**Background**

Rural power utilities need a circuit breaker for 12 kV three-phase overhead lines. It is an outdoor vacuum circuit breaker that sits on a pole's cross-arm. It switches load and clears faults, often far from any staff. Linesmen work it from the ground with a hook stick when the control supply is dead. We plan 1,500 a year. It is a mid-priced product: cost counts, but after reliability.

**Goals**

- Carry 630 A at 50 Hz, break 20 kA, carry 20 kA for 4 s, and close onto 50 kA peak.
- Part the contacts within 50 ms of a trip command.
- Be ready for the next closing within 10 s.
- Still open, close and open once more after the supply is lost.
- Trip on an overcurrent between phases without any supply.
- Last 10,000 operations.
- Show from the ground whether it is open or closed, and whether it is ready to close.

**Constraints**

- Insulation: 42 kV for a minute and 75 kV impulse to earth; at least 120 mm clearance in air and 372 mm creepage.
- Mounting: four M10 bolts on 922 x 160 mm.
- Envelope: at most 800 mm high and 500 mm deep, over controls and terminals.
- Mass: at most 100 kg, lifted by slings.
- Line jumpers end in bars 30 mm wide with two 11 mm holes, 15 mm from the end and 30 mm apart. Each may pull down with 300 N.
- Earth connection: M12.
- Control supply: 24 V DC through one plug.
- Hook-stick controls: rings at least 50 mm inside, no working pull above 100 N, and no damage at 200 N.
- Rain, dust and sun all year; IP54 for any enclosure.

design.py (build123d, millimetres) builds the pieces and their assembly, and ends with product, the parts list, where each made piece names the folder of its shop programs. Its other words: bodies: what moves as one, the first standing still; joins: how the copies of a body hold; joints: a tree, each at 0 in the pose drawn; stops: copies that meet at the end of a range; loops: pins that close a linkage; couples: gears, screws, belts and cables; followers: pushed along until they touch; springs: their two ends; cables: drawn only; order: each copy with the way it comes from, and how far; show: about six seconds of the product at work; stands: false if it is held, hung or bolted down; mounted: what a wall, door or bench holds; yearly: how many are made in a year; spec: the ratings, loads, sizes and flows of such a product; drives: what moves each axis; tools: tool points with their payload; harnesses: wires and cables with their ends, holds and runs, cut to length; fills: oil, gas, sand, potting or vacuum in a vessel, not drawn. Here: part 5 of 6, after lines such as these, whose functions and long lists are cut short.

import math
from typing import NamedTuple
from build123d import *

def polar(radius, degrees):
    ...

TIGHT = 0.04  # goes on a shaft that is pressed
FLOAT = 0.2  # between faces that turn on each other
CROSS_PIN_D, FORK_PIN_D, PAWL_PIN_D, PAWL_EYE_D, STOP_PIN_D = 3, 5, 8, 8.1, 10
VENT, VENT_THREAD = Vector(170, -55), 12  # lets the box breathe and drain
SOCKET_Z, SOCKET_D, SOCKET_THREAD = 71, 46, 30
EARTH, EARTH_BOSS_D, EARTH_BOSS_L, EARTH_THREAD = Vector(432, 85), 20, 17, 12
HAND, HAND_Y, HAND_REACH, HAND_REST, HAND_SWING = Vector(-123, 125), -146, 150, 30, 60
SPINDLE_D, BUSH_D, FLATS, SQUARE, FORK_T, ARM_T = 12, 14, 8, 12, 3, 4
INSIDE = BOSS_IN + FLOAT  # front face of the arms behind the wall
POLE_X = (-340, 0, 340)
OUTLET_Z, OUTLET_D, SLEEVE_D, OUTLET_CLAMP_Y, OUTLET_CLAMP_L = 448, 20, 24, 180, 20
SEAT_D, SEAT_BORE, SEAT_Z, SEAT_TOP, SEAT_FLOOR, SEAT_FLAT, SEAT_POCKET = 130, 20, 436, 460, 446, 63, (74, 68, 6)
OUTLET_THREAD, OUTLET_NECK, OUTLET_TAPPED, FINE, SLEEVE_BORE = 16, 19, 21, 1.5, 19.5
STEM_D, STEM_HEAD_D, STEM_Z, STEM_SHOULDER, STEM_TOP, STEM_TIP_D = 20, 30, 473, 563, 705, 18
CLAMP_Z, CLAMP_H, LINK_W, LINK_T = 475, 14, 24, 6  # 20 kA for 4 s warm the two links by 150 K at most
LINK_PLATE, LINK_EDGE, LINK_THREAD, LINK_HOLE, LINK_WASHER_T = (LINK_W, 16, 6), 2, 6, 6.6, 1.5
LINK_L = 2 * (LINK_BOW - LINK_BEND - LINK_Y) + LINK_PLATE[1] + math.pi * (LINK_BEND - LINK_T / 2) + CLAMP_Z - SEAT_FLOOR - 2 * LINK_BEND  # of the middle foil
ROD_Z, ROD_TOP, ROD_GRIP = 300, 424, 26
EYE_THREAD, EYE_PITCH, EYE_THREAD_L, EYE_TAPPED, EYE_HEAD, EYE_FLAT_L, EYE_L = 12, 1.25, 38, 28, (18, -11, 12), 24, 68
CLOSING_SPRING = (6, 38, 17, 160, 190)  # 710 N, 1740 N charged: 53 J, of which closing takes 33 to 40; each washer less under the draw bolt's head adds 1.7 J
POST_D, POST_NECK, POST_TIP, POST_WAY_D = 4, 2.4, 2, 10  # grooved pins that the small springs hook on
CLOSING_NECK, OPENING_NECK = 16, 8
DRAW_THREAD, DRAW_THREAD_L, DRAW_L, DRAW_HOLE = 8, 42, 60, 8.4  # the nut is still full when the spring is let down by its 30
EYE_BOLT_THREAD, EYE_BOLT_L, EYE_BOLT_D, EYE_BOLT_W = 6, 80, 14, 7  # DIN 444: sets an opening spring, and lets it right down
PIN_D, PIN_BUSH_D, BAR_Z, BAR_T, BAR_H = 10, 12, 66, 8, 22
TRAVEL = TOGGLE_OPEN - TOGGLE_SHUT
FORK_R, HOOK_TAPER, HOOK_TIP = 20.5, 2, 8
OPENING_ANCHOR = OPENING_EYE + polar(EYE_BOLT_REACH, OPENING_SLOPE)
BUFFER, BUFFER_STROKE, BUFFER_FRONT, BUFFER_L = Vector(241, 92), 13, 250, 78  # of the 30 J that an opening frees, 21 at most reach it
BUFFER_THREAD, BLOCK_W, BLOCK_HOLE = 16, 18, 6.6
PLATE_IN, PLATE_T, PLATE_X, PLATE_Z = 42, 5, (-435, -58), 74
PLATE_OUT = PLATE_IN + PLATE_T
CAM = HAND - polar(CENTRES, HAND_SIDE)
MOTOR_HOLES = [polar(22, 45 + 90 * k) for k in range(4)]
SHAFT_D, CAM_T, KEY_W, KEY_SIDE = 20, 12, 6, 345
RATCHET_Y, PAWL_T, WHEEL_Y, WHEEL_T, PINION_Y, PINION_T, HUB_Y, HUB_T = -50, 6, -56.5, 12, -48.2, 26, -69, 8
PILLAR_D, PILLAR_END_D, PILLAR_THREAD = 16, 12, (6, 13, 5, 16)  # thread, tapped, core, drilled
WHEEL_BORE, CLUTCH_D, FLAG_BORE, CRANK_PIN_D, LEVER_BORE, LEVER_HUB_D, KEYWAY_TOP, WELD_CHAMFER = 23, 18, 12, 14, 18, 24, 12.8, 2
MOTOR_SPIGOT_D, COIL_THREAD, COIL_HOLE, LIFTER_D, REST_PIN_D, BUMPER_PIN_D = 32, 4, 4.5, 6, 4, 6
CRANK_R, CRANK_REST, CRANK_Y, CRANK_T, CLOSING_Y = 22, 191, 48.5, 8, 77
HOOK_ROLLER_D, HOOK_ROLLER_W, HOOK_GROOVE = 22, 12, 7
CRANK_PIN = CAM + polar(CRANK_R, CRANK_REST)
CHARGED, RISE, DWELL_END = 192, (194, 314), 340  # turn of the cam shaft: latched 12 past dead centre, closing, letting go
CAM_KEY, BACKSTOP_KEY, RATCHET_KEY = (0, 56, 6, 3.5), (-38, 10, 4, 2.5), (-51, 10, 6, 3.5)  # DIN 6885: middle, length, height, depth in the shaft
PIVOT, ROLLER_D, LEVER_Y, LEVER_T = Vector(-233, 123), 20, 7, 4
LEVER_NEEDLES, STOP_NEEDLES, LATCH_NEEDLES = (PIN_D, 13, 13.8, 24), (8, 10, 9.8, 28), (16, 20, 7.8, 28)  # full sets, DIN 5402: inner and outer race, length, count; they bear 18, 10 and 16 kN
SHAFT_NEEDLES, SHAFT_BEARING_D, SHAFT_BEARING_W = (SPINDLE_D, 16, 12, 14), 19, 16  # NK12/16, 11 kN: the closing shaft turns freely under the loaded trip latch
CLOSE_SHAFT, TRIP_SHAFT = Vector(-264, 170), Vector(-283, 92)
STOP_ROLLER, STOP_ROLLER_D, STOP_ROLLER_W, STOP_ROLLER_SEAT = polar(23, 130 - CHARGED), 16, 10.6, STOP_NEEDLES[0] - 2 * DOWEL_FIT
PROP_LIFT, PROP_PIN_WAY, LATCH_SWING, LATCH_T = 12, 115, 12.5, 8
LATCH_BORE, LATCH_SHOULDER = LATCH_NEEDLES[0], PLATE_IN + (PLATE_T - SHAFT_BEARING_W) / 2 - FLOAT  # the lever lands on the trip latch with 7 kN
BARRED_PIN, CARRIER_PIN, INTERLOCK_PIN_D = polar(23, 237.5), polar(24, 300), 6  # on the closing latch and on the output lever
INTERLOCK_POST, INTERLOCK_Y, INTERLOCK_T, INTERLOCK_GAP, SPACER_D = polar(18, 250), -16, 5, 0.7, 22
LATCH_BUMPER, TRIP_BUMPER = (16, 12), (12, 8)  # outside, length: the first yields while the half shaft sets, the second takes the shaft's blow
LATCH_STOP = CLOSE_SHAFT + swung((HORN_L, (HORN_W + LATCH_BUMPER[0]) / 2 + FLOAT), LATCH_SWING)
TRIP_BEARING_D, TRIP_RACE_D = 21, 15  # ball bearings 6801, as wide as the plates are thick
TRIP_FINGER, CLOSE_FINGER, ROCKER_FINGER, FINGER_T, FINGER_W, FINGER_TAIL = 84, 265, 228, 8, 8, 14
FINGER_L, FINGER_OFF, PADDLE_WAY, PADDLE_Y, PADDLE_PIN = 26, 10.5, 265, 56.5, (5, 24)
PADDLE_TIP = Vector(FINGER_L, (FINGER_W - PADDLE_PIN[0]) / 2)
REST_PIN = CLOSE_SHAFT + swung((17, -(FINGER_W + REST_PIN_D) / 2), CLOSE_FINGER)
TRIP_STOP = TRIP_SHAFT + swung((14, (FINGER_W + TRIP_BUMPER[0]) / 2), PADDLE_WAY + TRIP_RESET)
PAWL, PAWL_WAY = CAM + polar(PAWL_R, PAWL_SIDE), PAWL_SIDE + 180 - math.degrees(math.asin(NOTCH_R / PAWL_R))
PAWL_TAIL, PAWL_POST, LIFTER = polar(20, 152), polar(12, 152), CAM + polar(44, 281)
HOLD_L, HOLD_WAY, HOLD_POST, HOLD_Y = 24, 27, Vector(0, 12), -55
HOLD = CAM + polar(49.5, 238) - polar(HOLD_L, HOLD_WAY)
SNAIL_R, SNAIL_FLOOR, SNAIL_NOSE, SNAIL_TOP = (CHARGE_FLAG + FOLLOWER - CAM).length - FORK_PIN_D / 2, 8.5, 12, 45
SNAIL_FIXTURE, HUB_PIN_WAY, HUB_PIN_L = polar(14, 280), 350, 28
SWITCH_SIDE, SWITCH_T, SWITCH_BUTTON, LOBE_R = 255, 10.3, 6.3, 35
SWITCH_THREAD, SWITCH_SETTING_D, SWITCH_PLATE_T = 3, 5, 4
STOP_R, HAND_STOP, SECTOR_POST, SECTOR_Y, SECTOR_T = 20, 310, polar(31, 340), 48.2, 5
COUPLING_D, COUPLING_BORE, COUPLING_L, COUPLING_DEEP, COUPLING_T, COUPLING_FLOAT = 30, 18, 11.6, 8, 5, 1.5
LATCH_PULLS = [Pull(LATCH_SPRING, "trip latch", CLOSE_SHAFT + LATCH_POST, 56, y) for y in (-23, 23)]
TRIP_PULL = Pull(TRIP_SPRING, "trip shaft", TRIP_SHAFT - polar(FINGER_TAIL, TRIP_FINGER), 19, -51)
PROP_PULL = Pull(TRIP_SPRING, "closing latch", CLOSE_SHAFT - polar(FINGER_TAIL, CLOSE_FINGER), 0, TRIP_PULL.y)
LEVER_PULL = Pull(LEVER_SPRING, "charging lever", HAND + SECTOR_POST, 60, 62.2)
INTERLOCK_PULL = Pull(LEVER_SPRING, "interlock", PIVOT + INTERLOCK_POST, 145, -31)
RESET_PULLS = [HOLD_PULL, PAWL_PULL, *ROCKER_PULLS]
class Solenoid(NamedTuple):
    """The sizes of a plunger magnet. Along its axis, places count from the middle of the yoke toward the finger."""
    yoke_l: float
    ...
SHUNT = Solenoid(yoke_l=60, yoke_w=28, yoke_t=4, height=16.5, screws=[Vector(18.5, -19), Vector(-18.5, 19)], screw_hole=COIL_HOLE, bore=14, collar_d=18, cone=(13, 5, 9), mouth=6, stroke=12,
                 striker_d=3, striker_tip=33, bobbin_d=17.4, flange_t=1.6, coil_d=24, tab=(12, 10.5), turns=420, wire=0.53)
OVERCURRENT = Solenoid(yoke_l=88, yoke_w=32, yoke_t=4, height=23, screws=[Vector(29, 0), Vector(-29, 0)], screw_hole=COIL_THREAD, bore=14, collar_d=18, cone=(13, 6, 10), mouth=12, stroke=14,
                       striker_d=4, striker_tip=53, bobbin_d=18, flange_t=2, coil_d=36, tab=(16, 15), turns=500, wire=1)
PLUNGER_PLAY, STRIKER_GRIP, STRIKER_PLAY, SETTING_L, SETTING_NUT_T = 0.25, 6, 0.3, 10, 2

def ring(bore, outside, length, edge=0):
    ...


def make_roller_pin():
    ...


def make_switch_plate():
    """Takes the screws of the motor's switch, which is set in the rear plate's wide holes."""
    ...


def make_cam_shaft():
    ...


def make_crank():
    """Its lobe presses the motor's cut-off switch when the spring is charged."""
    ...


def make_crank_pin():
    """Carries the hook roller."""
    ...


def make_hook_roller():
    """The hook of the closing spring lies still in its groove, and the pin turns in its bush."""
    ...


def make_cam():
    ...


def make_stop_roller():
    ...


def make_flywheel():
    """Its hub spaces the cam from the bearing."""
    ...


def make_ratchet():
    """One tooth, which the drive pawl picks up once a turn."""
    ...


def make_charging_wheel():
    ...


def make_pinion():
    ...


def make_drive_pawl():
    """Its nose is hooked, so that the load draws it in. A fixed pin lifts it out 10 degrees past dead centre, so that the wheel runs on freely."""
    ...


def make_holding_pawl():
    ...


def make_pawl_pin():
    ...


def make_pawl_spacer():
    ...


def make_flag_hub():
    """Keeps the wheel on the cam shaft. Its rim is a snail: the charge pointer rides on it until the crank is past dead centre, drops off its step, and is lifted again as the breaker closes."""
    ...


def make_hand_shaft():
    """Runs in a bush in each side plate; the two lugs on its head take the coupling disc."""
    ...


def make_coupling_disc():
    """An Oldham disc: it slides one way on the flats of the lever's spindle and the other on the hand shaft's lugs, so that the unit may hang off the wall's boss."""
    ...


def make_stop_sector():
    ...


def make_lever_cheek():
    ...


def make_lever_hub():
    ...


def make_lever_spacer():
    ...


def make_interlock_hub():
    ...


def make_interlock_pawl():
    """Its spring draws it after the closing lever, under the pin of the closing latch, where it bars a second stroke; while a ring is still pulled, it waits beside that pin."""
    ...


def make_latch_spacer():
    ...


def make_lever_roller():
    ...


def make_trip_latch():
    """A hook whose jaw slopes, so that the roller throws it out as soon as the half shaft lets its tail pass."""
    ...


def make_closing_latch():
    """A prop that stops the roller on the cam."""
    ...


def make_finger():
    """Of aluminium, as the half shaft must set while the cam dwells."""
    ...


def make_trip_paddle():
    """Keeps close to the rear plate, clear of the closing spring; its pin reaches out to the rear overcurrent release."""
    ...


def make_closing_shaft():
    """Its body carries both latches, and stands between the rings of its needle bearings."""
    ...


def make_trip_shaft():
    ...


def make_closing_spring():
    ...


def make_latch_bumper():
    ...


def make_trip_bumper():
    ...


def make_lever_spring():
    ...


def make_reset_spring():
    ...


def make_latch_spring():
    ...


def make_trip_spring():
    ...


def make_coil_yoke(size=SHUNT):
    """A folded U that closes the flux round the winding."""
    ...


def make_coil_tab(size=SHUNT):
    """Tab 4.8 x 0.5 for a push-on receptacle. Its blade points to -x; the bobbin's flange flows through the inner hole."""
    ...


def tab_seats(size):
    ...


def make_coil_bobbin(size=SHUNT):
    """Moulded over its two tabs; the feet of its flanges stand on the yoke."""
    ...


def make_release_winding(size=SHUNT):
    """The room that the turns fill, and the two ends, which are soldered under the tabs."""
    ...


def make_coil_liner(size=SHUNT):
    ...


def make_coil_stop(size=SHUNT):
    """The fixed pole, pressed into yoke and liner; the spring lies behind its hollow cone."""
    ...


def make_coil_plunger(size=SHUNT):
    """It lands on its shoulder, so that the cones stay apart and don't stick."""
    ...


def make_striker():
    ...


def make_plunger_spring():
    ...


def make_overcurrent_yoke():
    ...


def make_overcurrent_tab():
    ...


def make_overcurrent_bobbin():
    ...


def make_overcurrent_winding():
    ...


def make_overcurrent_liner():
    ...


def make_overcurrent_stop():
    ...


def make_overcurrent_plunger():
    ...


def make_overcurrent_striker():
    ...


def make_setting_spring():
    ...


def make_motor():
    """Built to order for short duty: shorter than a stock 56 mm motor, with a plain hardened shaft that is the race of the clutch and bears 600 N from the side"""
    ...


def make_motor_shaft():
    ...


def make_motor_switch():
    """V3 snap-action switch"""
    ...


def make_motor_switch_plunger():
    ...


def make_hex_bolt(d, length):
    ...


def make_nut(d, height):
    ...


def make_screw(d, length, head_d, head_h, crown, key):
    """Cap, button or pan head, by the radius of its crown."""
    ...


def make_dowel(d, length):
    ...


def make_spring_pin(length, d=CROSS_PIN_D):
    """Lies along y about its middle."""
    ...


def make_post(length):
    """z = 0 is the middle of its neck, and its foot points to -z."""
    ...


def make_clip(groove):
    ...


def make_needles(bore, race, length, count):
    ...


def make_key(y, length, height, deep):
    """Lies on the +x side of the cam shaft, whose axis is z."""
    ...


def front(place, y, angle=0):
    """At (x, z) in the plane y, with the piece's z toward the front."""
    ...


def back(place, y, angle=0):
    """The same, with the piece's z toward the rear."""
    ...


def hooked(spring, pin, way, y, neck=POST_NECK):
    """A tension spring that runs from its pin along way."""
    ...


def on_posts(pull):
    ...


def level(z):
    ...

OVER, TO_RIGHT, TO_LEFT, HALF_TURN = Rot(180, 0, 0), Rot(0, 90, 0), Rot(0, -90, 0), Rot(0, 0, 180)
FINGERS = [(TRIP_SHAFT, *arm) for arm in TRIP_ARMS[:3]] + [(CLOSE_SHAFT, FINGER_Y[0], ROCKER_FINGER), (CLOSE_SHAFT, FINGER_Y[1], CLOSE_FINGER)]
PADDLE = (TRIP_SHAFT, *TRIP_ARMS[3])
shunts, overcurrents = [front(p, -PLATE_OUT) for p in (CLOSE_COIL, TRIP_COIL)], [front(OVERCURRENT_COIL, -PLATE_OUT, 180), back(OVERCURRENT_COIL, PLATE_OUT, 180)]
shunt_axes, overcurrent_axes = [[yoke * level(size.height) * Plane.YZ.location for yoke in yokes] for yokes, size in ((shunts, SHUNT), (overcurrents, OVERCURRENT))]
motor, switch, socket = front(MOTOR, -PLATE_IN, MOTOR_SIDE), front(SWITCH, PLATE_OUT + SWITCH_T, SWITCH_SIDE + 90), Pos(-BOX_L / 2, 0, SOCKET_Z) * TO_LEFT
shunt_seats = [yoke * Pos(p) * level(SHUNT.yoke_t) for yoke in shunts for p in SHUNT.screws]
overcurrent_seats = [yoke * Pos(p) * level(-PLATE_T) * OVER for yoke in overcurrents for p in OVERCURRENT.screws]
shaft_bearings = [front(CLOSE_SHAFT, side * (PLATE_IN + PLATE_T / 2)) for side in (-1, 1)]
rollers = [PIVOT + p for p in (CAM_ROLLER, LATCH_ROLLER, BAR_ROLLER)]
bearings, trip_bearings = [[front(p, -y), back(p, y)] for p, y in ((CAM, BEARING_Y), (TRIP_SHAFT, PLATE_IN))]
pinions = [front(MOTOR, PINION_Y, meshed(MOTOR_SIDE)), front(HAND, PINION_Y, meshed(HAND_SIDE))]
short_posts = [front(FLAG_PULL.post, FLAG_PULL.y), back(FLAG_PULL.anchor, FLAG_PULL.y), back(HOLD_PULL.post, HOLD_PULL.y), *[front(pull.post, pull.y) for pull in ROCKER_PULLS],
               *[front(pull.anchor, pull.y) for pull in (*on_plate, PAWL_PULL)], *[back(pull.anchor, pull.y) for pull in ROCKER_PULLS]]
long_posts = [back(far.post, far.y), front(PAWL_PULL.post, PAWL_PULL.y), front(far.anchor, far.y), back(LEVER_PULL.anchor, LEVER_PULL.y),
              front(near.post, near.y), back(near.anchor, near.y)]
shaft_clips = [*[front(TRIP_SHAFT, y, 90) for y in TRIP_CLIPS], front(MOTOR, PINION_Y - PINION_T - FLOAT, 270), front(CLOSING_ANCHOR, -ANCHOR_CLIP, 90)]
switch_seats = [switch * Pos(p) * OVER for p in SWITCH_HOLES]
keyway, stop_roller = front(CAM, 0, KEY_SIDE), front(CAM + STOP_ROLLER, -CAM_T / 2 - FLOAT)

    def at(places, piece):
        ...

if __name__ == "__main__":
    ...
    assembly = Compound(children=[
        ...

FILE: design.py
        *at(shaft_bearings, make_needles(*SHAFT_NEEDLES)),  # Shaft bearing needles
        *at(trip_bearings, ring(TRIP_RACE_D + 0.5, TRIP_BEARING_D, PLATE_T)),  # Trip bearing outer ring
        *at(trip_bearings, ring(SPINDLE_D, TRIP_RACE_D, PLATE_T)),  # Trip bearing inner ring
        front(CAM, 0) * make_cam_shaft(),  # Cam shaft-1
        front(CAM, CRANK_Y + CRANK_T) * make_crank(),  # Crank-1
        back(CRANK_PIN, CRANK_Y) * make_crank_pin(),  # Crank pin-1
        front(CRANK_PIN, CLOSING_Y) * make_hook_roller(),  # Hook roller-1
        front(CRANK_PIN, CLOSING_Y + HOOK_ROLLER_W / 2) * ring(PIN_D, PIN_BUSH_D + TIGHT, HOOK_ROLLER_W),  # Hook bush-1
        hooked(CLOSING_SPRING, CRANK_PIN, CRANK_REST, CLOSING_Y, CLOSING_NECK) * make_closing_spring(),  # Closing spring-1
        keyway * make_key(*CAM_KEY),  # Cam key-1
        keyway * make_key(*BACKSTOP_KEY),  # Backstop key-1
        keyway * make_key(*RATCHET_KEY),  # Ratchet key-1
        front(CAM, CAM_T / 2) * make_cam(),  # Cam-1
        *at([front(CAM, -CAM_T / 2), back(CAM, CAM_T / 2, 2 * KEY_SIDE)], make_flywheel()),  # Flywheel
        stop_roller * level(STOP_ROLLER_W) * OVER * make_dowel(STOP_NEEDLES[0], 22),  # Stop roller pin-1
        stop_roller * make_stop_roller(),  # Stop roller-1
        stop_roller * level(STOP_ROLLER_W / 2) * make_needles(*STOP_NEEDLES),  # Stop needles-1
        front(CAM, RATCHET_Y) * make_ratchet(),  # Ratchet-1
        front(CAM, WHEEL_Y) * make_charging_wheel(),  # Charging wheel-1
        front(CAM, WHEEL_Y - 1) * ring(SHAFT_D, WHEEL_BORE, 10),  # Wheel bush-1
        front(PAWL, RATCHET_Y, PAWL_WAY) * make_drive_pawl(),  # Drive pawl-1
        front(HOLD, HOLD_Y, HOLD_WAY) * make_holding_pawl(),  # Holding pawl-1
        *at([front(PAWL, RATCHET_Y + FLOAT), back(HOLD, HOLD_Y - PAWL_T - FLOAT)], make_pawl_pin()),  # Pawl pin
        front(HOLD, -PLATE_OUT) * make_pawl_spacer(),  # Pawl spacer-1
        back(LIFTER, RATCHET_Y - PAWL_T) * make_dowel(6, 16),  # Lifter pin-1
        front(CAM, HUB_Y) * make_flag_hub(),  # Flag hub-1
        front(CAM + polar(HUB_PIN_L / 2 - SNAIL_FLOOR + 0.5, HUB_PIN_WAY), HUB_Y - HUB_T / 2, HUB_PIN_WAY - 90) * make_spring_pin(HUB_PIN_L),  # Hub pin-1
        motor * make_motor(),  # Motor-1
        motor * make_motor_shaft(),  # Motor shaft-1
        *at([motor * Pos(p.X, p.Y, PLATE_T) for p in MOTOR_HOLES], make_screw(5, 12, 9.5, 2.75, 2.4, 3)),  # Motor screw
        *at(pinions, make_pinion()),  # Pinion
        *at(pinions, ring(SPINDLE_D, CLUTCH_D, PINION_T)),  # Roller clutch
        front(HAND, 0) * make_hand_shaft(),  # Hand shaft-1
        front(HAND, INSIDE + COUPLING_T) * make_coupling_disc(),  # Coupling disc-1
        front(HAND, SECTOR_Y + SECTOR_T) * make_stop_sector(),  # Stop sector-1
        back(HAND + polar(STOP_R, HAND_STOP), PLATE_IN - 6) * make_dowel(STOP_PIN_D, 18),  # Sector stop-1
        back(LEVER_PULL.post, LEVER_PULL.y) * make_post(16),  # Sector post-1
        *at([on_posts(LEVER_PULL), on_posts(INTERLOCK_PULL)], make_lever_spring()),  # Lever spring
        front(PIVOT, 0) * make_lever_hub(),  # Lever hub-1
        *at([front(PIVOT, y) for y in (-LEVER_Y, LEVER_Y + LEVER_T)], make_lever_cheek()),  # Lever cheek
        front(PIVOT, 10) * ring(PILLAR_D, LEVER_BORE + TIGHT, 20),  # Lever bush-1
        front(PIVOT, PLATE_IN) * make_lever_spacer(),  # Lever spacer-1
        back(PIVOT, -PLATE_IN) * make_interlock_hub(),  # Interlock hub-1
        front(PIVOT, INTERLOCK_Y) * make_interlock_pawl(),  # Interlock pawl-1
        *at([front(p, -LEVER_Y) for p in (CLOSE_SHAFT + BARRED_PIN, PIVOT + CARRIER_PIN)], make_dowel(INTERLOCK_PIN_D, 16)),  # Interlock pin
        *at([front(INTERLOCK_PULL.post, INTERLOCK_PULL.y), back(INTERLOCK_PULL.anchor, INTERLOCK_PULL.y)], make_post(16)),  # Interlock post
        *at([front(p, LEVER_Y - FLOAT) for p in rollers], make_lever_roller()),  # Lever roller
        *at([front(p, 0) for p in rollers], make_needles(*LEVER_NEEDLES)),  # Roller needles
        *at([back(p, -LEVER_Y - LEVER_T) for p in rollers], make_roller_pin()),  # Roller pin
        front(CLOSE_SHAFT, 0) * make_closing_shaft(),  # Closing shaft-1
        front(CLOSE_SHAFT, -LEVER_Y) * make_closing_latch(),  # Closing latch-1
        front(CLOSE_SHAFT, LATCH_T / 2) * make_trip_latch(),  # Trip latch-1
        front(CLOSE_SHAFT, 0) * make_needles(*LATCH_NEEDLES),  # Latch needles-1
        back(LATCH_STOP, -PLATE_OUT) * make_dowel(BUMPER_PIN_D, 100),  # Latch stop-1
        front(LATCH_STOP, LATCH_BUMPER[1] / 2) * make_latch_bumper(),  # Latch bumper-1
        front(CLOSE_SHAFT, LATCH_SHOULDER) * make_latch_spacer(),  # Latch spacer-1
        back(CLOSE_SHAFT, -LEVER_Y) * ring(17, 28, 2.5),  # Latch washer-1
        front(CLOSE_SHAFT, -LEVER_Y - LATCH_T / 2, PROP_PIN_WAY - 90) * make_spring_pin(24),  # Latch pin-1
        front(TRIP_SHAFT, 0) * make_trip_shaft(),  # Trip shaft-1
        *at([front(*finger) for finger in FINGERS], make_finger()),  # Finger
        front(*PADDLE) * make_trip_paddle(),  # Trip paddle-1
        front(*PADDLE) * Pos(PADDLE_TIP) * level(FINGER_T) * OVER * make_dowel(*PADDLE_PIN),  # Paddle pin-1
        front(TRIP_STOP, PADDLE_Y) * make_dowel(BUMPER_PIN_D, 16),  # Trip stop-1
        front(TRIP_STOP, PADDLE_Y) * make_trip_bumper(),  # Trip bumper-1
        *at([front(p, y - FINGER_T / 2, way) for p, y, way in FINGERS + [PADDLE]], make_spring_pin(20)),  # Finger pin
        front(REST_PIN, -PLATE_IN) * make_dowel(REST_PIN_D, 24),  # Rest pin-1
        *at(shaft_clips, make_clip(9)),  # Shaft clip
        *at(short_posts, make_post(10)),  # Short post
        *at([back(pull.post, pull.y) for pull in (TRIP_PULL, PROP_PULL)], make_post(16)),  # Finger post
        *at(long_posts, make_post(25)),  # Long post
        *at([on_posts(pull) for pull in RESET_PULLS], make_reset_spring()),  # Reset spring
        *at([on_posts(pull) for pull in LATCH_PULLS], make_latch_spring()),  # Latch spring
        *at([on_posts(TRIP_PULL), on_posts(PROP_PULL)], make_trip_spring()),  # Trip spring
        *at(shunts, make_coil_yoke()),  # Coil yoke
        *at(shunt_axes, make_coil_bobbin()),  # Coil bobbin
        *at([axis * seat for axis in shunt_axes for seat in tab_seats(SHUNT)], make_coil_tab()),  # Coil tab
        *at(shunt_axes, make_release_winding()),  # Release winding
        *at([axis * level(-SHUNT.yoke_l / 2) for axis in shunt_axes], make_coil_liner()),  # Coil liner
        *at(shunt_axes, make_coil_stop()),  # Coil stop
        *at(shunt_axes, make_coil_plunger()),  # Coil plunger
        *at(shunt_axes, make_striker()),  # Striker
        *at([axis * level(SHUNT.stop_end) * Rot(0, 0, -90) for axis in shunt_axes], make_clip(2.3)),  # Striker clip
        *at([axis * level(SHUNT.plunger_tip) for axis in shunt_axes], make_plunger_spring()),  # Plunger spring
        *at(overcurrents, make_overcurrent_yoke()),  # Overcurrent yoke
        *at(overcurrent_axes, make_overcurrent_bobbin()),  # Overcurrent bobbin
        *at([axis * seat for axis in overcurrent_axes for seat in tab_seats(OVERCURRENT)], make_overcurrent_tab()),  # Overcurrent tab
        *at(overcurrent_axes, make_overcurrent_winding()),  # Overcurrent winding
        *at([axis * level(-OVERCURRENT.yoke_l / 2) for axis in overcurrent_axes], make_overcurrent_liner()),  # Overcurrent liner
        *at(overcurrent_axes, make_overcurrent_stop()),  # Overcurrent stop
        *at(overcurrent_axes, make_overcurrent_plunger()),  # Overcurrent plunger
        *at(overcurrent_axes, make_overcurrent_striker()),  # Overcurrent striker
        *at([axis * level(OVERCURRENT.stop_end + k * SETTING_NUT_T) for axis in overcurrent_axes for k in (0, 1)], make_nut(OVERCURRENT.striker_d, SETTING_NUT_T)),  # Setting nut
        *at([axis * level(OVERCURRENT.plunger_tip) for axis in overcurrent_axes], make_setting_spring()),  # Setting spring
        *at(shunt_seats + overcurrent_seats, ring(4.1, 7.6, 0.9)),  # Coil washer
        *at([seat * level(0.9) for seat in shunt_seats], make_screw(COIL_THREAD, 8, 7, 4, 0.4, 3)),  # Coil screw
        *at([seat * level(0.9) for seat in overcurrent_seats], make_hex_bolt(COIL_THREAD, 10)),  # Yoke bolt
        switch * make_motor_switch(),  # Motor switch-1
        switch * make_motor_switch_plunger(),  # Motor switch plunger-1
        switch * level(SWITCH_T + PLATE_T) * make_switch_plate(),  # Switch plate-1
        *at(switch_seats, ring(3.1, 6.2, 0.8)),  # Switch washer
        *at([seat * level(0.8) for seat in switch_seats], make_screw(SWITCH_THREAD, 20, 5.7, 1.65, 1.4, 2)),  # Switch screw
    ])


# ---- Product

STAINLESS, ZINC, HARD, GREY = "stainless steel 304", "zinc steel", "blackened steel", "#8c8c8c plastic"
MILD, STRONG, ALLOY, CASE = "mild steel S235", "structural steel S355", "alloy steel 42CrMo4", "case-hardening steel 16MnCr5"
MADE = [  # material, finish, pieces
    (STAINLESS, "polished stainless steel", ["Box shell", "Rear skirt", "End plate", "Socket end plate", "Bottom frame", "Bottom cover", "Rear pan", "Lifting lug", "Carrying handle", "Handle knuckle",
                                             "Earth boss", "Position carrier", "Rating carrier", "Charge pad", "Wall boss", "Charge spindle", "Position spindle", "Rocker", "Charging lever",
                                             "Lead tube", "Lead elbow"]),
    ("stainless steel 17-4PH", "polished stainless steel", ["Rocker spindle", "Lever spindle", "Pull ring"]),  # bought aged to H1150; 200 N on a hook stick would bend them in 304
    (STAINLESS, "stainless steel", ["End cap", "End shield", "Bellows shield", "Stop plate", "Flag plate", "Flag arm", "Fork", "Striker", "Plunger spring", "Overcurrent striker", "Setting spring"]),
    ("stainless steel 316L", "stainless steel", ["Bellows"]),
    (STAINLESS, "#f7b733 paint", ["Pointer"]),
    ("aluminium 5052-H32", "white paint", ["Rating plate", "Handle label"]),
    ("aluminium 5052-H32", "#3fd83f paint", ["Position plate"]),
    ("aluminium 5052-H32", "#d6404a paint", ["Charge plate"]),
    (STAINLESS, "#d6404a paint", ["Earth tag"]),
    ("cast epoxy", GREY, ["Lower housing", "Upper housing", "CT body"]),
    ("cast epoxy", "#8a3b22 plastic", ["Insulating rod"]),
    ("silicone", GREY, ["Cushion", "Outlet sleeve", "CT bedding"]),
    ("rubber PU", "#c98a2b rubber", ["Latch bumper", "Trip bumper"]),
    ("aluminium 6061-T6", "aluminium", ["Finger", "Trip paddle"]),
    ("foam", "black rubber", ["Cover gasket"]),
    ("brass C360", "brass", ["Foot insert", "Collar insert", "Collar sleeve", "Crown bush"]),
    ("ceramic Al2O3", "white", ["Ceramic envelope"]),
    ("copper-chromium contact", "copper", ["Contact", "Fixed contact"]),
    ("copper OFHC", "copper", ["Fixed stem", "Moving stem", "Vapour shield"]),
    ("copper ETP", "tin", ["Upper terminal", "Lower terminal", "Outlet rod", "Stem clamp", "Ring seat"]),
    ("PA6", "natural plastic", ["Stem guide"]),
    ("PBT-GF30 V0", "black plastic", ["Coil bobbin", "Overcurrent bobbin"]),
    ("brass C260", "brass", ["Coil liner", "Overcurrent liner"]),
    ("brass C260", "tin", ["Coil tab", "Overcurrent tab"]),
    ("steel DC01", ZINC, ["Coil yoke", "Overcurrent yoke"]),
    ("free-cutting steel 11SMnPb30", ZINC, ["Coil stop", "Coil plunger", "Overcurrent stop", "Overcurrent plunger"]),
    ("grain-oriented electrical steel", "blue paint", ["CT core"]),
    ("copper winding", "copper", ["CT winding", "Release winding", "Overcurrent winding"]),
    ("spring steel", HARD, ["Contact spring", "Opening spring", "Closing spring", "Lever spring", "Reset spring", "Latch spring", "Trip spring", "Flag spring"]),
    (MILD, ZINC, ["Buffer block", "Bearing housing", "Floating housing", "Flywheel", "Lever spacer", "Latch spacer", "Interlock hub", "Pawl spacer", "Switch plate"]),
    (STRONG, ZINC, ["Front plate", "Rear plate", "Interlock pawl", "Link plate", "Toggle link", "Lever cheek", "Lever hub", "Cam shaft", "Crank", "Crank pin"]),
    ("steel C45", ZINC, ["Rod stud", "Rod shank", "Spring sleeve", "Rod eye", "Bar hook pin", "Anchor hook pin"]),
    (ALLOY, HARD, ["Front cheek", "Rear cheek", "Drive bar", "Pillar", "Hook roller", "Trip shaft", "Drive pawl", "Holding pawl", "Ratchet", "Charging wheel", "Pinion",
                   "Rocker arm", "Stop sector", "Coupling disc", "Spring anchor", "Draw bolt", "Flag hub"]),
    (CASE, HARD, ["Cam", "Hand shaft", "Closing shaft", "Trip latch", "Closing latch", "Lever roller", "Stop roller", "Toggle pin", "Roller pin", "Pawl pin"]),
    ("bearing steel 100Cr6", HARD, ["Guide roller"]),
]
PHASE_COLOURS = {"Yellow cap": "#e9c733", "Green cap": "#12a9a4", "Red cap": "#d9464b"}
STANDARD = {
    "Cover screw": "ISO4762 M5x12", "Earth bolt": "ISO4017 M12x16", "Spindle seal": "ORING 12x2", "Label rivet": "RIVET 3x4", "Handle washer": "ISO7089 M8", "Dome nut": "DIN1587 M8",
    "Pointer screw": "ISO7380 M5x8", "Arm clip": "DIN6799 7", "Pin clip": "DIN6799 8", "Shaft clip": "DIN6799 9", "Foot seal": "ORING 135x2.5", "Collar seal": "ORING 126.5x2.5",
    "Stem seal": "ORING 20x2", "Guide washer": "ISO7089 M4", "Guide nut": "ISO4032 M4", "Pole bolt": "ISO4762 M10x25", "Collar screw": "ISO7380 M6x45", "Stem washer": "ISO7089 M20", "Stem nut": "ISO4035 M20x1.5",
    "Elbow nut": "ISO4035 M20x1.5", "Pinch screw": "ISO4762 M6x30", "Upper link screw": "ISO7380 M6x25", "Lower link screw": "ISO7380 M6x20",
    "Terminal bolt": "ISO4017 M8x25", "Eye nut": "ISO4035 M12x1.25", "Block bolt": "ISO4017 M6x40", "Block nut": "ISO7040 M6",
    "Buffer nut": "ISO4035 M16x1.5", "Fork pin": "ISO2338 5x16", "Pillar screw": "ISO7380 M6x12",
    "Bearing outer ring": "BEARING 6204", "Bearing inner ring": "BEARING 6204", "Lifter pin": "ISO2338 6x16",
    "Motor screw": "ISO7380 M5x12", "Sector stop": "ISO2338 10x18", "Coil screw": "ISO4762 M4x8", "Striker clip": "DIN6799 2.3", "Switch screw": "ISO7380 M3x20",
    "Trip bearing outer ring": "BEARING 6801", "Trip bearing inner ring": "BEARING 6801", "Setting nut": "ISO4035 M4", "Yoke bolt": "ISO4017 M4x10",
    "Draw nut": "ISO4032 M8", "Draw washer": "ISO7089 M8", "Draw lock nut": "ISO4035 M8", "Pinch nut": "ISO4032 M6",
    "Tension nut": "ISO4032 M6", "Tension lock nut": "ISO4035 M6", "Housing screw": "ISO4762 M4x10", "Trip stop": "ISO2338 6x16",
}
UNITS = [  # as sold, material, finish, grams of each piece
    ("DC planetary gear motor 56 mm, 24 V 40 W, 26 rpm, 10 N m", "steel", "grey zinc steel", {"Motor": 1300, "Motor shaft": 40}),
    ("snap-action microswitch V3, plunger, 21 A 250 V, 12 A inductive at 30 V DC, three side tabs 4.8", "pbt", "black plastic", {"Motor switch": 6.1, "Motor switch plunger": 0.1}),
    ("rotary auxiliary switch 5 NO + 5 NC, 250 V 10 A", "pbt", "black plastic", {"Auxiliary switch": 260, "Auxiliary shaft": 50}),
    ("terminal strip: 18 through and 3 earth blocks, push-in, 2.5 mm2, 800 V 24 A, with a bridge and two shorting slides, on a rail TH35", "pa6", "light grey plastic", {"Terminal strip": 195}),
    ("flange relay with push-in terminals, coil 24 V DC that picks up at 60% in 10 ms, one changeover contact 16 A", "pbt", "black plastic", {"Anti pumping relay": 55}),
    ("self-adhesive cable tie mount 19 x 19, acrylic foam tape", "pa6", "white plastic", {"Tie mount": 0.8}),
    ("sealed circular panel socket M30 x 1.5, 14 pins, 250 V 10 A, with nut and cap", "zinc", "chrome", {"Control socket": 90, "Socket cap": 60, "Socket nut": 15}),
    ("oil buffer M16 x 1.5 with return spring, stroke 14, 35 J", "steel", HARD, {"Buffer": 85, "Buffer rod": 7.2}),
    ("self-powered overcurrent relay with inrush delay, two phases 5 A, pick-up 6 to 40 A, 0.04 to 5 s, rectified trip outputs, potted", "pbt", "black plastic", {"Overcurrent relay": 190}),
    (f"flexible link of 60 copper foils 24 x 0.1, 144 mm2, {LINK_L:.0f} long, laid as a U {CLAMP_Z - SEAT_FLOOR} high, press-welded and tinned ends with a hole {LINK_HOLE}", "copper", "copper", {"Flexible link": 171}),
    ("zirconium getter on stainless strip 12 x 4", STAINLESS, "steel", {"Getter": 0.3}),
    ("drawn cup roller clutch with two radial bearings HFL1226, 12 x 18 x 26, 12 N m", "steel", "steel", {"Roller clutch": 18}),
    ("sprag clutch ball bearing CSK20 P, 20 x 47 x 14, with keyway, 50 N m", "bearing steel 100Cr6", "bright steel", {"Backstop outer ring": 85, "Backstop inner ring": 35}),
    ("needle roller bearing NK12/16, 12 x 19 x 16", "bearing steel 100Cr6", "bright steel", {"Shaft bearing ring": 12, "Shaft bearing needles": 4.5}),
    ("set of 28 bearing needles 1 x 9.8, DIN 5402, in grease", "bearing steel 100Cr6", "bright steel", {"Stop needles": 1.7}),
    ("set of 24 bearing needles 1.5 x 13.8, DIN 5402, in grease", "bearing steel 100Cr6", "bright steel", {"Roller needles": 4.6}),
    ("set of 28 bearing needles 2 x 7.8, DIN 5402, in grease", "bearing steel 100Cr6", "bright steel", {"Latch needles": 5.4}),
    ("wrapped composite bush 10 x 12 x 4", "steel strip with sintered bronze and PTFE lining", "tin-plated steel", {"Toggle bush": 1}),
    ("wrapped composite bush 10 x 12 x 7", "steel strip with sintered bronze and PTFE lining", "tin-plated steel", {"Guide bush": 1.8}),
    ("wrapped composite bush 10 x 12 x 12", "steel strip with sintered bronze and PTFE lining", "tin-plated steel", {"Hook bush": 3.1}),
    ("wrapped composite bush 12 x 14 x 20", "steel strip with sintered bronze and PTFE lining", "tin-plated steel", {"Wall bush": 6.1}),
    ("wrapped composite bush 16 x 18 x 20", "steel strip with sintered bronze and PTFE lining", "tin-plated steel", {"Lever bush": 8}),
    ("wrapped composite bush 20 x 23 x 10", "steel strip with sintered bronze and PTFE lining", "tin-plated steel", {"Wheel bush": 7.6}),
    ("wrapped composite bush with flange, 12 x 14 x 7", "steel strip with sintered bronze and PTFE lining", "tin-plated steel", {"Plate bush": 3.3}),
    ("wrapped composite bush with flange, 16 x 18 x 12", "steel strip with sintered bronze and PTFE lining", "tin-plated steel", {"Anchor bush": 6.3}),
    ("parallel key DIN6885 B 6 x 6 x 56", "steel C45", "bright steel", {"Cam key": 15.8}),

    ("parallel key DIN6885 B 6 x 6 x 10", "steel C45", "bright steel", {"Ratchet key": 2.8}),
    ("low parallel key DIN6885-3 B 6 x 4 x 10", "steel C45", "bright steel", {"Backstop key": 1.9}),
    ("shaft circlip DIN 471 10 x 1, groove 9.6 x 1.1", "spring steel", HARD, {"Hook pin circlip": 0.4}),
    ("slotted spring pin ISO 8752 3 x 20", "spring steel", HARD, {"Finger pin": 0.7}),
    ("slotted spring pin ISO 8752 3 x 24", "spring steel", HARD, {"Latch pin": 0.8}),
    ("slotted spring pin ISO 8752 3 x 28", "spring steel", HARD, {"Hub pin": 1}),
    ("grooved pin with neck DIN 1469 4 x 10", STAINLESS, "stainless steel", {"Short post": 0.9}),
    ("grooved pin with neck DIN 1469 4 x 16", STAINLESS, "stainless steel", {"Sector post": 1.5}),
    ("grooved pin with neck DIN 1469 4 x 16", STAINLESS, "stainless steel", {"Interlock post": 1.5}),
    ("grooved pin with neck DIN 1469 4 x 16", STAINLESS, "stainless steel", {"Finger post": 1.5}),
    ("grooved pin with neck DIN 1469 4 x 25", STAINLESS, "stainless steel", {"Long post": 2.4}),
    ("round head grooved pin ISO 8746 2.5 x 5", STAINLESS, "stainless steel", {"Drive pin": 0.3}),
    ("membrane vent M12 x 1.5, IP67, with nut", "pa6", "black plastic", {"Vent": 3, "Vent nut": 1}),
    ("bonded seal M20, 20.7 x 28 x 1.5, nitrile, A2", STAINLESS, "stainless steel", {"Elbow seal ring": 2.2}),
    ("bonded seal M20, 20.7 x 28 x 1.5, nitrile, A2", "rubber NBR", "black rubber", {"Elbow seal lip": 0.2}),
    ("conical spring washer M6, DIN 6796, 6.4 x 14 x 1.5", "spring steel", ZINC, {"Link washer": 1.4}),
    ("conical spring washer M8, DIN 6796, 8.4 x 18 x 2", "spring steel", ZINC, {"Rail washer": 3.1}),
    ("conical spring washer M10, DIN 6796, 10.5 x 23 x 2.5", "spring steel", ZINC, {"Pole washer": 6.4}),
    ("spring lock washer M3, DIN 127 B, 3.1 x 6.2 x 0.8", "spring steel", ZINC, {"Switch washer": 0.1}),
    ("spring lock washer M4, DIN 127 B, 4.1 x 7.6 x 0.9", "spring steel", ZINC, {"Coil washer": 0.2}),
    ("spring lock washer M4, DIN 127 B, 4.1 x 7.6 x 0.9, A2", STAINLESS, "stainless steel", {"Guide lock washer": 0.2}),
    ("conical spring washer M6, DIN 6796, 6.4 x 14 x 1.5, stainless", "stainless spring steel 301", "stainless steel", {"Pinch washer": 1.4}),
    ("spring lock washer M8, DIN 127 B, 8.1 x 14.8 x 2, A2", STAINLESS, "stainless steel", {"Terminal washer": 1.6}),
    ("eye bolt DIN 444 LB M6 x 80, class 8.8, zinc plated", "steel", ZINC, {"Eye bolt": 22}),
    ("weld stud M4 x 8, ISO 13918 PT, A2", STAINLESS, "stainless steel", {"Guide stud": 0.8}),
    ("weld stud M6 x 12, ISO 13918 PT, A2", STAINLESS, "stainless steel", {"Small stud": 2.4}),
    ("weld stud M8 x 16, ISO 13918 PT, A2", STAINLESS, "stainless steel", {"Unit stud": 5.5}),
    ("parallel pin ISO 2338 10 x 18, A2", STAINLESS, "stainless steel", {"Rocker stop": 11}),
    ("parallel pin ISO 2338 5 x 16, A2", STAINLESS, "stainless steel", {"Flag stop": 2.4}),
    ("hardened dowel pin 4 m6 x 24, steel, ISO 8734", "hardened steel, 60 HRC", "ground steel", {"Rest pin": 2.3}),
    ("hardened dowel pin 5 m6 x 14, steel, ISO 8734", "hardened steel, 60 HRC", "ground steel", {"Follower pin": 2.1}),
    ("hardened dowel pin 5 m6 x 24, steel, ISO 8734", "hardened steel, 60 HRC", "ground steel", {"Paddle pin": 3.7}),
    ("hardened dowel pin 6 m6 x 16, steel, ISO 8734", "hardened steel, 60 HRC", "ground steel", {"Interlock pin": 3.5}),
    ("hardened dowel pin 6 m6 x 24, steel, ISO 8734", "hardened steel, 60 HRC", "ground steel", {"Wipe pin": 5.3}),
    ("hardened dowel pin 6 m6 x 100, steel, ISO 8734", "hardened steel, 60 HRC", "ground steel", {"Latch stop": 22}),
    ("hardened dowel pin 8 h6 x 22, steel", "hardened steel, 60 HRC", "ground steel", {"Stop roller pin": 8.6}),
    ("serrated flange nut M6, class 8, zinc plated, DIN 6923", "steel, class 8", ZINC, {"Small stud nut": 3.8}),
    ("serrated flange nut M8, class 8, zinc plated, DIN 6923", "steel, class 8", ZINC, {"Unit nut": 7.9}),
    ("flat sealing ring DIN 7603 6 x 10 x 1, copper, for M6", "copper", "copper", {"Collar washer": 0.4}),
    ("spacer sleeve 5.3 x 8 x 2, A2", STAINLESS, "stainless steel", {"Cover spacer": 0.4}),
    ("small washer ISO 7092 M16, 17 x 28 x 2.5", "steel", ZINC, {"Latch washer": 7.6}),
    ("square washer M8, 9 x 26 x 2, A2", STAINLESS, "stainless steel", {"Rocker washer": 9.7}),
    ("large washer ISO 7093 M5", STAINLESS, "stainless steel", {"Pointer washer": 1.5}),
    ("large washer ISO 7093 M6", "steel", ZINC, {"Pillar washer": 2.8}),
]


def thread(male, d, pitch, start, end):
    along = lambda p: list(p) if isinstance(p, tuple) else [0, 0, p]
    return {"male": male, "d": d, "pitch": pitch, "from": along(start), "to": along(end)}


pieces = {name: {"folder": name.lower().replace(" ", "_"), "material": material, "finish": finish} for material, finish, names in MADE for name in names}
pieces |= {name: {"folder": "phase_cap", "material": "silicone", "finish": colour + " plastic"} for name, colour in PHASE_COLOURS.items()}
pieces |= {name: {"bought": standard} for name, standard in STANDARD.items()}
for name in ("Cover screw", "Earth bolt", "Label rivet", "Handle washer", "Dome nut", "Pointer screw", "Collar screw", "Terminal bolt", "Stem washer", "Stem nut", "Pinch screw", "Pinch nut"):
    pieces[name]["finish"] = "stainless steel"  # A2 in the weather, and round the stems, where steel would be heated by the current
pieces |= {name: {"bought": sold, "material": material, "finish": finish, "grams": grams} for sold, material, finish, parts in UNITS for name, grams in parts.items()}
for name, threads in {
    "Motor": [thread(False, 5, 0.8, (p.X, p.Y, 0), (p.X, p.Y, -10)) for p in MOTOR_HOLES],
    "Earth boss": [thread(False, 12, 1.75, EARTH_BOSS_L, 0)],
    "Buffer block": [thread(False, BUFFER_THREAD, FINE, *[(s * BLOCK_W / 2, BUFFER.Y - OPENING_ANCHOR.Y, 0) for s in (-1, 1)])],
    "Buffer": [thread(True, BUFFER_THREAD, FINE, -3, 6 - BUFFER_L)],
    "Control socket": [thread(True, SOCKET_THREAD, 1.5, 0, -16), thread(True, 39, 1.5, 3, 11)],
    "Socket cap": [thread(False, 39, 1.5, 0, 8)],
    "Socket nut": [thread(False, SOCKET_THREAD, 1.5, 0, 5)],
    "Vent": [thread(True, VENT_THREAD, FINE, 0, -10)],
    "Vent nut": [thread(False, VENT_THREAD, FINE, 0, 5)],
    "Eye bolt": [thread(True, EYE_BOLT_THREAD, 1, 10, EYE_BOLT_L)],
    "Guide stud": [thread(True, 4, 0.7, 1.5, 8)],
    "Small stud": [thread(True, 6, 1, 2, 12)],
    "Small stud nut": [thread(False, 6, 1, 0, 6)],
    "Unit nut": [thread(False, 8, 1.25, 0, 8)],
    "Unit stud": [thread(True, 8, 1.25, 2, 16)],
    "Outlet rod": [thread(True, OUTLET_THREAD, FINE, -3, -OUTLET_NECK)],
    "Ring seat": [thread(False, OUTLET_THREAD, FINE, (0, SEAT_FLAT, OUTLET_Z - SEAT_Z), (0, SEAT_FLAT - OUTLET_TAPPED + FINE, OUTLET_Z - SEAT_Z))],
    "Rod stud": [thread(True, 10, 1.5, STEM_Z + 3 - ROD_TOP, STEM_Z + 16 - ROD_TOP)],
    "Moving stem": [thread(False, 10, 1.5, 0, 17)],
    "Rod eye": [thread(True, EYE_THREAD, EYE_PITCH, EYE_L - EYE_THREAD_L, EYE_L)],
    "Spring sleeve": [thread(False, EYE_THREAD, EYE_PITCH, 0, 25)],
    "Draw bolt": [thread(True, DRAW_THREAD, 1.25, DRAW_L - DRAW_THREAD_L, DRAW_L)],
}.items():
    pieces[name]["threads"] = threads
pieces["Hook pin circlip"]["flexible"] = True  # pliers open it


def some(name, *numbers):
    return [f"{name}-{n}" for n in numbers]


def first(*names):
    return [f"{name}-1" for name in names]


def run(name, start, end):
    return some(name, *range(start, end + 1))


def share(name, pole, each):
    """The copies that belong to pole 1, 2 or 3."""
    return run(name, (pole - 1) * each + 1, pole * each)


def own(pole, *names):
    return [f"{name}-{pole}" for name in names]


def joined(copies, to, how):
    """Joins each copy to one other, or each to its own."""
    return [[a, b, how] for a, b in zip(copies, [to] * len(copies) if isinstance(to, str) else to)]


def spot(place, y=0):
    return [place.X, y, place.Y]


def toward(degrees):
    return spot(polar(1, degrees))


def put(copies, way, travel=40):
    return {"put": [copies] if isinstance(copies, str) else copies, "from": way, "travel": travel}


def led(copies, *path):
    return {"put": [copies] if isinstance(copies, str) else copies, "path": list(path)}


def group(name, start, *rest):
    return {"group": name, "steps": [{"put": [start]}, *rest]}


def hinge(name, place, y=0, on="box", **more):
    return {"name": name, "type": "hinge", "on": on, "moves": name, "at": spot(place, y), "axis": FRONT, **more}


def slide(name, at, axis, ends, on="box", **more):
    return {"name": name, "type": "slide", "on": on, "moves": name, "at": at, "axis": axis, "range": ends, **more}


def pulls(copy, spring, body, pin, way, y, anchor="box", neck=POST_NECK):
    start = pin - polar(neck / 2 + spring[0], way)
    return {"copy": copy, "from": [body, spot(start, y)], "to": [anchor, spot(start + polar(spring[4], way), y)]}


ABOVE, BELOW, FRONT, REAR, LEFT, RIGHT = [0, 0, 1], [0, 0, -1], [0, -1, 0], [0, 1, 0], [-1, 0, 0], [1, 0, 0]
POLES = {n + 1: x for n, x in enumerate(POLE_X)}
CAPS = first(*PHASE_COLOURS)


class Release(NamedTuple):
    """One solenoid as fitted: its sizes, its axis, and its copies."""
    size: Solenoid
    axis: Location
    tabs: list
    keepers: list
    yoke: str
    bobbin: str
    winding: str
    liner: str
    stop: str
    plunger: str
    striker: str
    spring: str


RELEASES = {
    **{name: Release(SHUNT, shunt_axes[n - 1], share("Coil tab", n, 2), own(n, "Striker clip"),
                     *own(n, "Coil yoke", "Coil bobbin", "Release winding", "Coil liner", "Coil stop", "Coil plunger", "Striker", "Plunger spring"))
       for n, name in ((1, "closing coil"), (2, "trip coil"))},
    **{f"overcurrent coil {n}": Release(OVERCURRENT, overcurrent_axes[n - 1], share("Overcurrent tab", n, 2), share("Setting nut", n, 2),
                                        *own(n, *[f"Overcurrent {piece}" for piece in ("yoke", "bobbin", "winding", "liner", "stop", "plunger", "striker")], "Setting spring"))
       for n in (1, 2)},
}

bodies = {
    "box": [],
    "left handle": ["Carrying handle-1"],
    "right handle": ["Carrying handle-2"],
    "rocker": first("Rocker spindle", "Rocker", "Rocker arm", "Rocker washer", "Dome nut", "Arm clip") + run("Pull ring", 1, 2) + run("Handle label", 1, 2) + run("Label rivet", 1, 4) + run("Short post", 4, 5),
    "charging lever": first("Lever spindle", "Charging lever", "Hand shaft", "Coupling disc", "Stop sector", "Sector post") + run("Label rivet", 5, 6)
    + ["Handle washer-1", "Dome nut-2", "Pull ring-3", "Handle label-3", "Arm clip-4", "Arm clip-6"],
    "charge pointer": first("Charge spindle", "Pointer", "Pointer washer", "Pointer screw", "Flag arm", "Follower pin", "Short post") + ["Arm clip-2"],
    "position pointer": ["Position spindle-1", "Pointer-2", "Pointer washer-2", "Pointer screw-2", "Fork-1", "Arm clip-3"],
    "auxiliary switch": ["Auxiliary shaft-1", "Fork-2", "Arm clip-5"],
    "motor": first("Motor shaft", "Pinion", "Roller clutch") + ["Shaft clip-5"],  # the clutch lets this pinion overrun the standing motor while the lever charges
    "hand pinion": ["Pinion-2", "Roller clutch-2"],
    "charging wheel": first("Charging wheel", "Wheel bush", "Pawl pin") + ["Short post-9"],
    "drive pawl": ["Drive pawl-1", "Long post-2"],
    "holding pawl": ["Holding pawl-1", "Short post-3"],
    "cam shaft": first("Cam shaft", "Crank", "Crank pin", "Hook roller", "Hook bush", "Cam", "Stop roller pin", "Stop roller", "Stop needles", "Ratchet", "Flag hub", "Hub pin",
                       "Cam key", "Backstop key", "Ratchet key", "Backstop inner ring", "Bearing inner ring") + ["Pin clip-10"] + run("Flywheel", 1, 2),
    "output lever": first("Lever hub", "Lever bush") + run("Lever cheek", 1, 2) + run("Lever roller", 1, 3) + run("Roller needles", 1, 3)
    + run("Roller pin", 1, 3) + run("Pin clip", 7, 9) + ["Interlock pin-2"],
    "interlock": first("Interlock hub", "Interlock pawl", "Interlock post"),
    "closing latch": first("Closing shaft", "Closing latch", "Latch pin", "Latch spacer", "Latch washer", "Interlock pin") + run("Finger", 4, 5) + run("Finger pin", 4, 5) + ["Finger post-2"],
    "trip latch": first("Trip latch", "Latch needles") + some("Long post", 1, 5),
    "trip shaft": first("Trip shaft", "Finger post", "Trip paddle", "Paddle pin") + run("Finger", 1, 3) + some("Finger pin", 1, 2, 3, 6) + run("Shaft clip", 1, 4) + run("Trip bearing inner ring", 1, 2),
    **{name: [coil.plunger, coil.striker, *coil.keepers] for name, coil in RELEASES.items()},
    "motor switch": ["Motor switch plunger-1"],
    "buffer": ["Buffer rod-1"],
    "drive bar": first("Drive bar", "Bar hook pin", "Fork pin") + run("Toggle pin", 1, 3) + run("Pin clip", 1, 3) + run("Guide roller", 1, 6) + run("Guide bush", 1, 6),
}
for n in POLES:
    bodies[f"toggle {n}"] = share("Toggle link", n, 2) + share("Toggle bush", n, 4)
    bodies[f"push rod {n}"] = own(n, "Spring sleeve", "Rod eye", "Eye nut") + own(n + 3, "Toggle pin", "Pin clip") + share("Guide roller", n + 3, 2) + share("Guide bush", n + 3, 2)
    bodies[f"contact {n}"] = (own(n, "Contact", "Moving stem", "Bellows shield", "Stem clamp", "Insulating rod", "Rod stud", "Rod shank", "Wipe pin") + own(2 * n - 1, "Pinch screw", "Pinch nut")
                              + some("Pinch washer", 2 * n - 1, 2 * n + 5) + share("Upper link screw", n, 2) + share("Link washer", n, 2) + some("Link plate", 4 * n - 2, 4 * n))

# Screws and nuts that have no lock washer, serration or lock nut are set in threadlocker, which also seals those of cover, collars and stems; it is not listed
# The rings of the bearings in the side plates are pressed in with retaining compound; it is not listed
joins = [
    # TIG and stud welds of the box
    *joined(first("Box shell", "End plate", "Socket end plate", "Bottom frame", "Rear pan") + run("Small stud", 5, 6), "Rear skirt-1", "weld"),
    *joined(first("End plate", "Socket end plate", "Bottom frame", "Rear pan", "Earth boss", "Position carrier", "Rating carrier", "Charge pad", "Stop plate", "Flag plate") + run("Lifting lug", 1, 4)
            + run("Wall boss", 1, 4) + run("Unit stud", 1, 4) + some("Small stud", 1, 2, 3, 4, 7, 8), "Box shell-1", "weld"),
    ["Rocker stop-1", "Stop plate-1", "weld"], *joined(run("Short post", 10, 11), "Stop plate-1", "press"),
    ["Flag stop-1", "Flag plate-1", "weld"], ["Short post-2", "Flag plate-1", "press"],
    *joined(first("Bottom frame", "Rear pan") + run("Handle knuckle", 1, 2), "Socket end plate-1", "weld"),
    *joined(first("Bottom frame", "Rear pan") + run("Handle knuckle", 3, 4), "End plate-1", "weld"),
    *joined(run("Pull ring", 1, 3), ["Rocker-1", "Rocker-1", "Charging lever-1"], "weld"),
    *joined(run("Drive pin", 1, 10), ["Position carrier-1"] * 4 + ["Rating carrier-1"] * 4 + ["Charge pad-1"] * 2, "press"),
    *joined(run("Wall bush", 1, 4), run("Wall boss", 1, 4), "press"),
    *joined(run("Tie mount", 1, 15), ["Rear skirt-1"] * 2 + ["Box shell-1"] * 9 + ["Front plate-1"] * 2 + first("Rear plate", "Box shell"), "glue"),
    # Drive bar and spring unit
    *joined(["Bar hook pin-1", "Fork pin-1"], "Drive bar-1", "press"),
    ["Hook bush-1", "Hook roller-1", "press"], ["Plate bush-3", "Front plate-1", "press"], ["Anchor bush-1", "Rear plate-1", "press"],
    *joined(run("Guide bush", 1, 12), run("Guide roller", 1, 12), "press"),
    *[join for n in range(1, 7) for join in joined(share("Toggle bush", n, 2), f"Toggle link-{n}", "press")],
    *joined(first("Latch bumper", "Trip bumper"), first("Latch stop", "Trip stop"), "glue"),
    *joined(first("Cam shaft", "Crank pin"), "Crank-1", "weld"),
    *joined(run("Lever cheek", 1, 2), "Lever hub-1", "weld"),
    *joined(first("Shaft bearing ring", "Trip bearing outer ring", "Lifter pin", "Plate bush", "Rest pin") + ["Pawl pin-2", "Long post-6", "Interlock post-2"] + run("Short post", 6, 8), "Front plate-1", "press"),
    *joined(own(2, "Shaft bearing ring", "Trip bearing outer ring", "Plate bush") + first("Sector stop", "Latch stop", "Trip stop") + run("Long post", 3, 4), "Rear plate-1", "press"),
    ["Backstop outer ring-1", "Bearing housing-1", "press"],
    *joined(first("Backstop inner ring", "Bearing inner ring"), "Cam shaft-1", "press"),
    *joined(["Stop roller pin-1"] + run("Interlock pin", 1, 2), first("Cam", "Closing latch", "Lever cheek"), "press"),
    ["Interlock pawl-1", "Interlock hub-1", "weld"], ["Interlock post-1", "Interlock pawl-1", "press"],
    *joined(["Wheel bush-1", "Pawl pin-1", "Short post-9"], "Charging wheel-1", "press"),
    ["Hub pin-1", "Flag hub-1", "press"], *joined(first("Follower pin", "Short post"), "Flag arm-1", "press"),
    *joined(run("Roller clutch", 1, 2), run("Pinion", 1, 2), "press"),
    *joined(run("Finger pin", 1, 6) + ["Latch pin-1"], run("Finger", 1, 5) + first("Trip paddle", "Closing latch"), "press"), ["Paddle pin-1", "Trip paddle-1", "press"],
    *joined(run("Finger post", 1, 2) + run("Short post", 3, 5), ["Finger-2", "Finger-5", "Holding pawl-1", "Rocker arm-1", "Rocker arm-1"], "press"),
    *joined(some("Long post", 1, 5, 2) + first("Sector post", "Lever bush"), first("Trip latch", "Trip latch", "Drive pawl", "Stop sector", "Lever hub"), "press"),
]
for n in POLES:
    moving, fixed = own(n, "Contact", "Fixed contact")
    bottom, top = share("End cap", n, 2)
    joins += [
        *joined([bottom, top, f"Vapour shield-{n}"], f"Ceramic envelope-{n}", "braze"),
        *joined([fixed, top], f"Fixed stem-{n}", "braze"),
        *joined([moving, f"Bellows shield-{n}"], f"Moving stem-{n}", "braze"),
        *joined([f"Bellows-{n}", *share("End shield", n, 2)], [bottom, bottom, top], "braze"),
        [f"Getter-{n}", f"End shield-{2 * n}", "weld"], *joined(share("Guide stud", n, 3), bottom, "weld"),
        *joined(share("Foot insert", n, 4) + share("Collar sleeve", n, 4), f"Lower housing-{n}", "overmould"),
        *joined(share("Collar insert", n, 4) + own(n, "Crown bush"), f"Upper housing-{n}", "overmould"),
        *joined(own(n, "Upper housing", "Ceramic envelope"), f"Cushion-{n}", "overmould"),  # cast on primed faces
        *joined(own(n, "Rod stud", "Rod shank"), f"Insulating rod-{n}", "overmould"),
        *joined(own(n, "Stem clamp", "Upper terminal", "Lower terminal"), own(n, "Moving stem", "Fixed stem", "Outlet rod"), "clamp"),
        [f"Wipe pin-{n}", f"Rod shank-{n}", "press"],
    ]
for n in (1, 2):
    joins += [*joined(own(n, "CT winding", "Lead tube"), f"CT body-{n}", "overmould"), [f"CT winding-{n}", f"CT core-{n}", "glue"], [f"Lead tube-{n}", f"Lead elbow-{n}", "weld"],
              *joined([f"CT body-{n}", f"Outlet sleeve-{2 * n - 1}"], f"CT bedding-{n}", "overmould")]
for coil in RELEASES.values():
    joins += [*joined(coil.tabs, coil.bobbin, "overmould"), *joined(coil.tabs, coil.winding, "solder"), [coil.winding, coil.bobbin, "glue"],
              *joined([coil.yoke, coil.liner], coil.stop, "press"), [coil.striker, coil.plunger, "press"]]

DWELL = (RISE[1] + DWELL_END) / 2
FLAG_SWING = 2 * math.degrees(math.atan2(TRAVEL / 2, FORK_R))
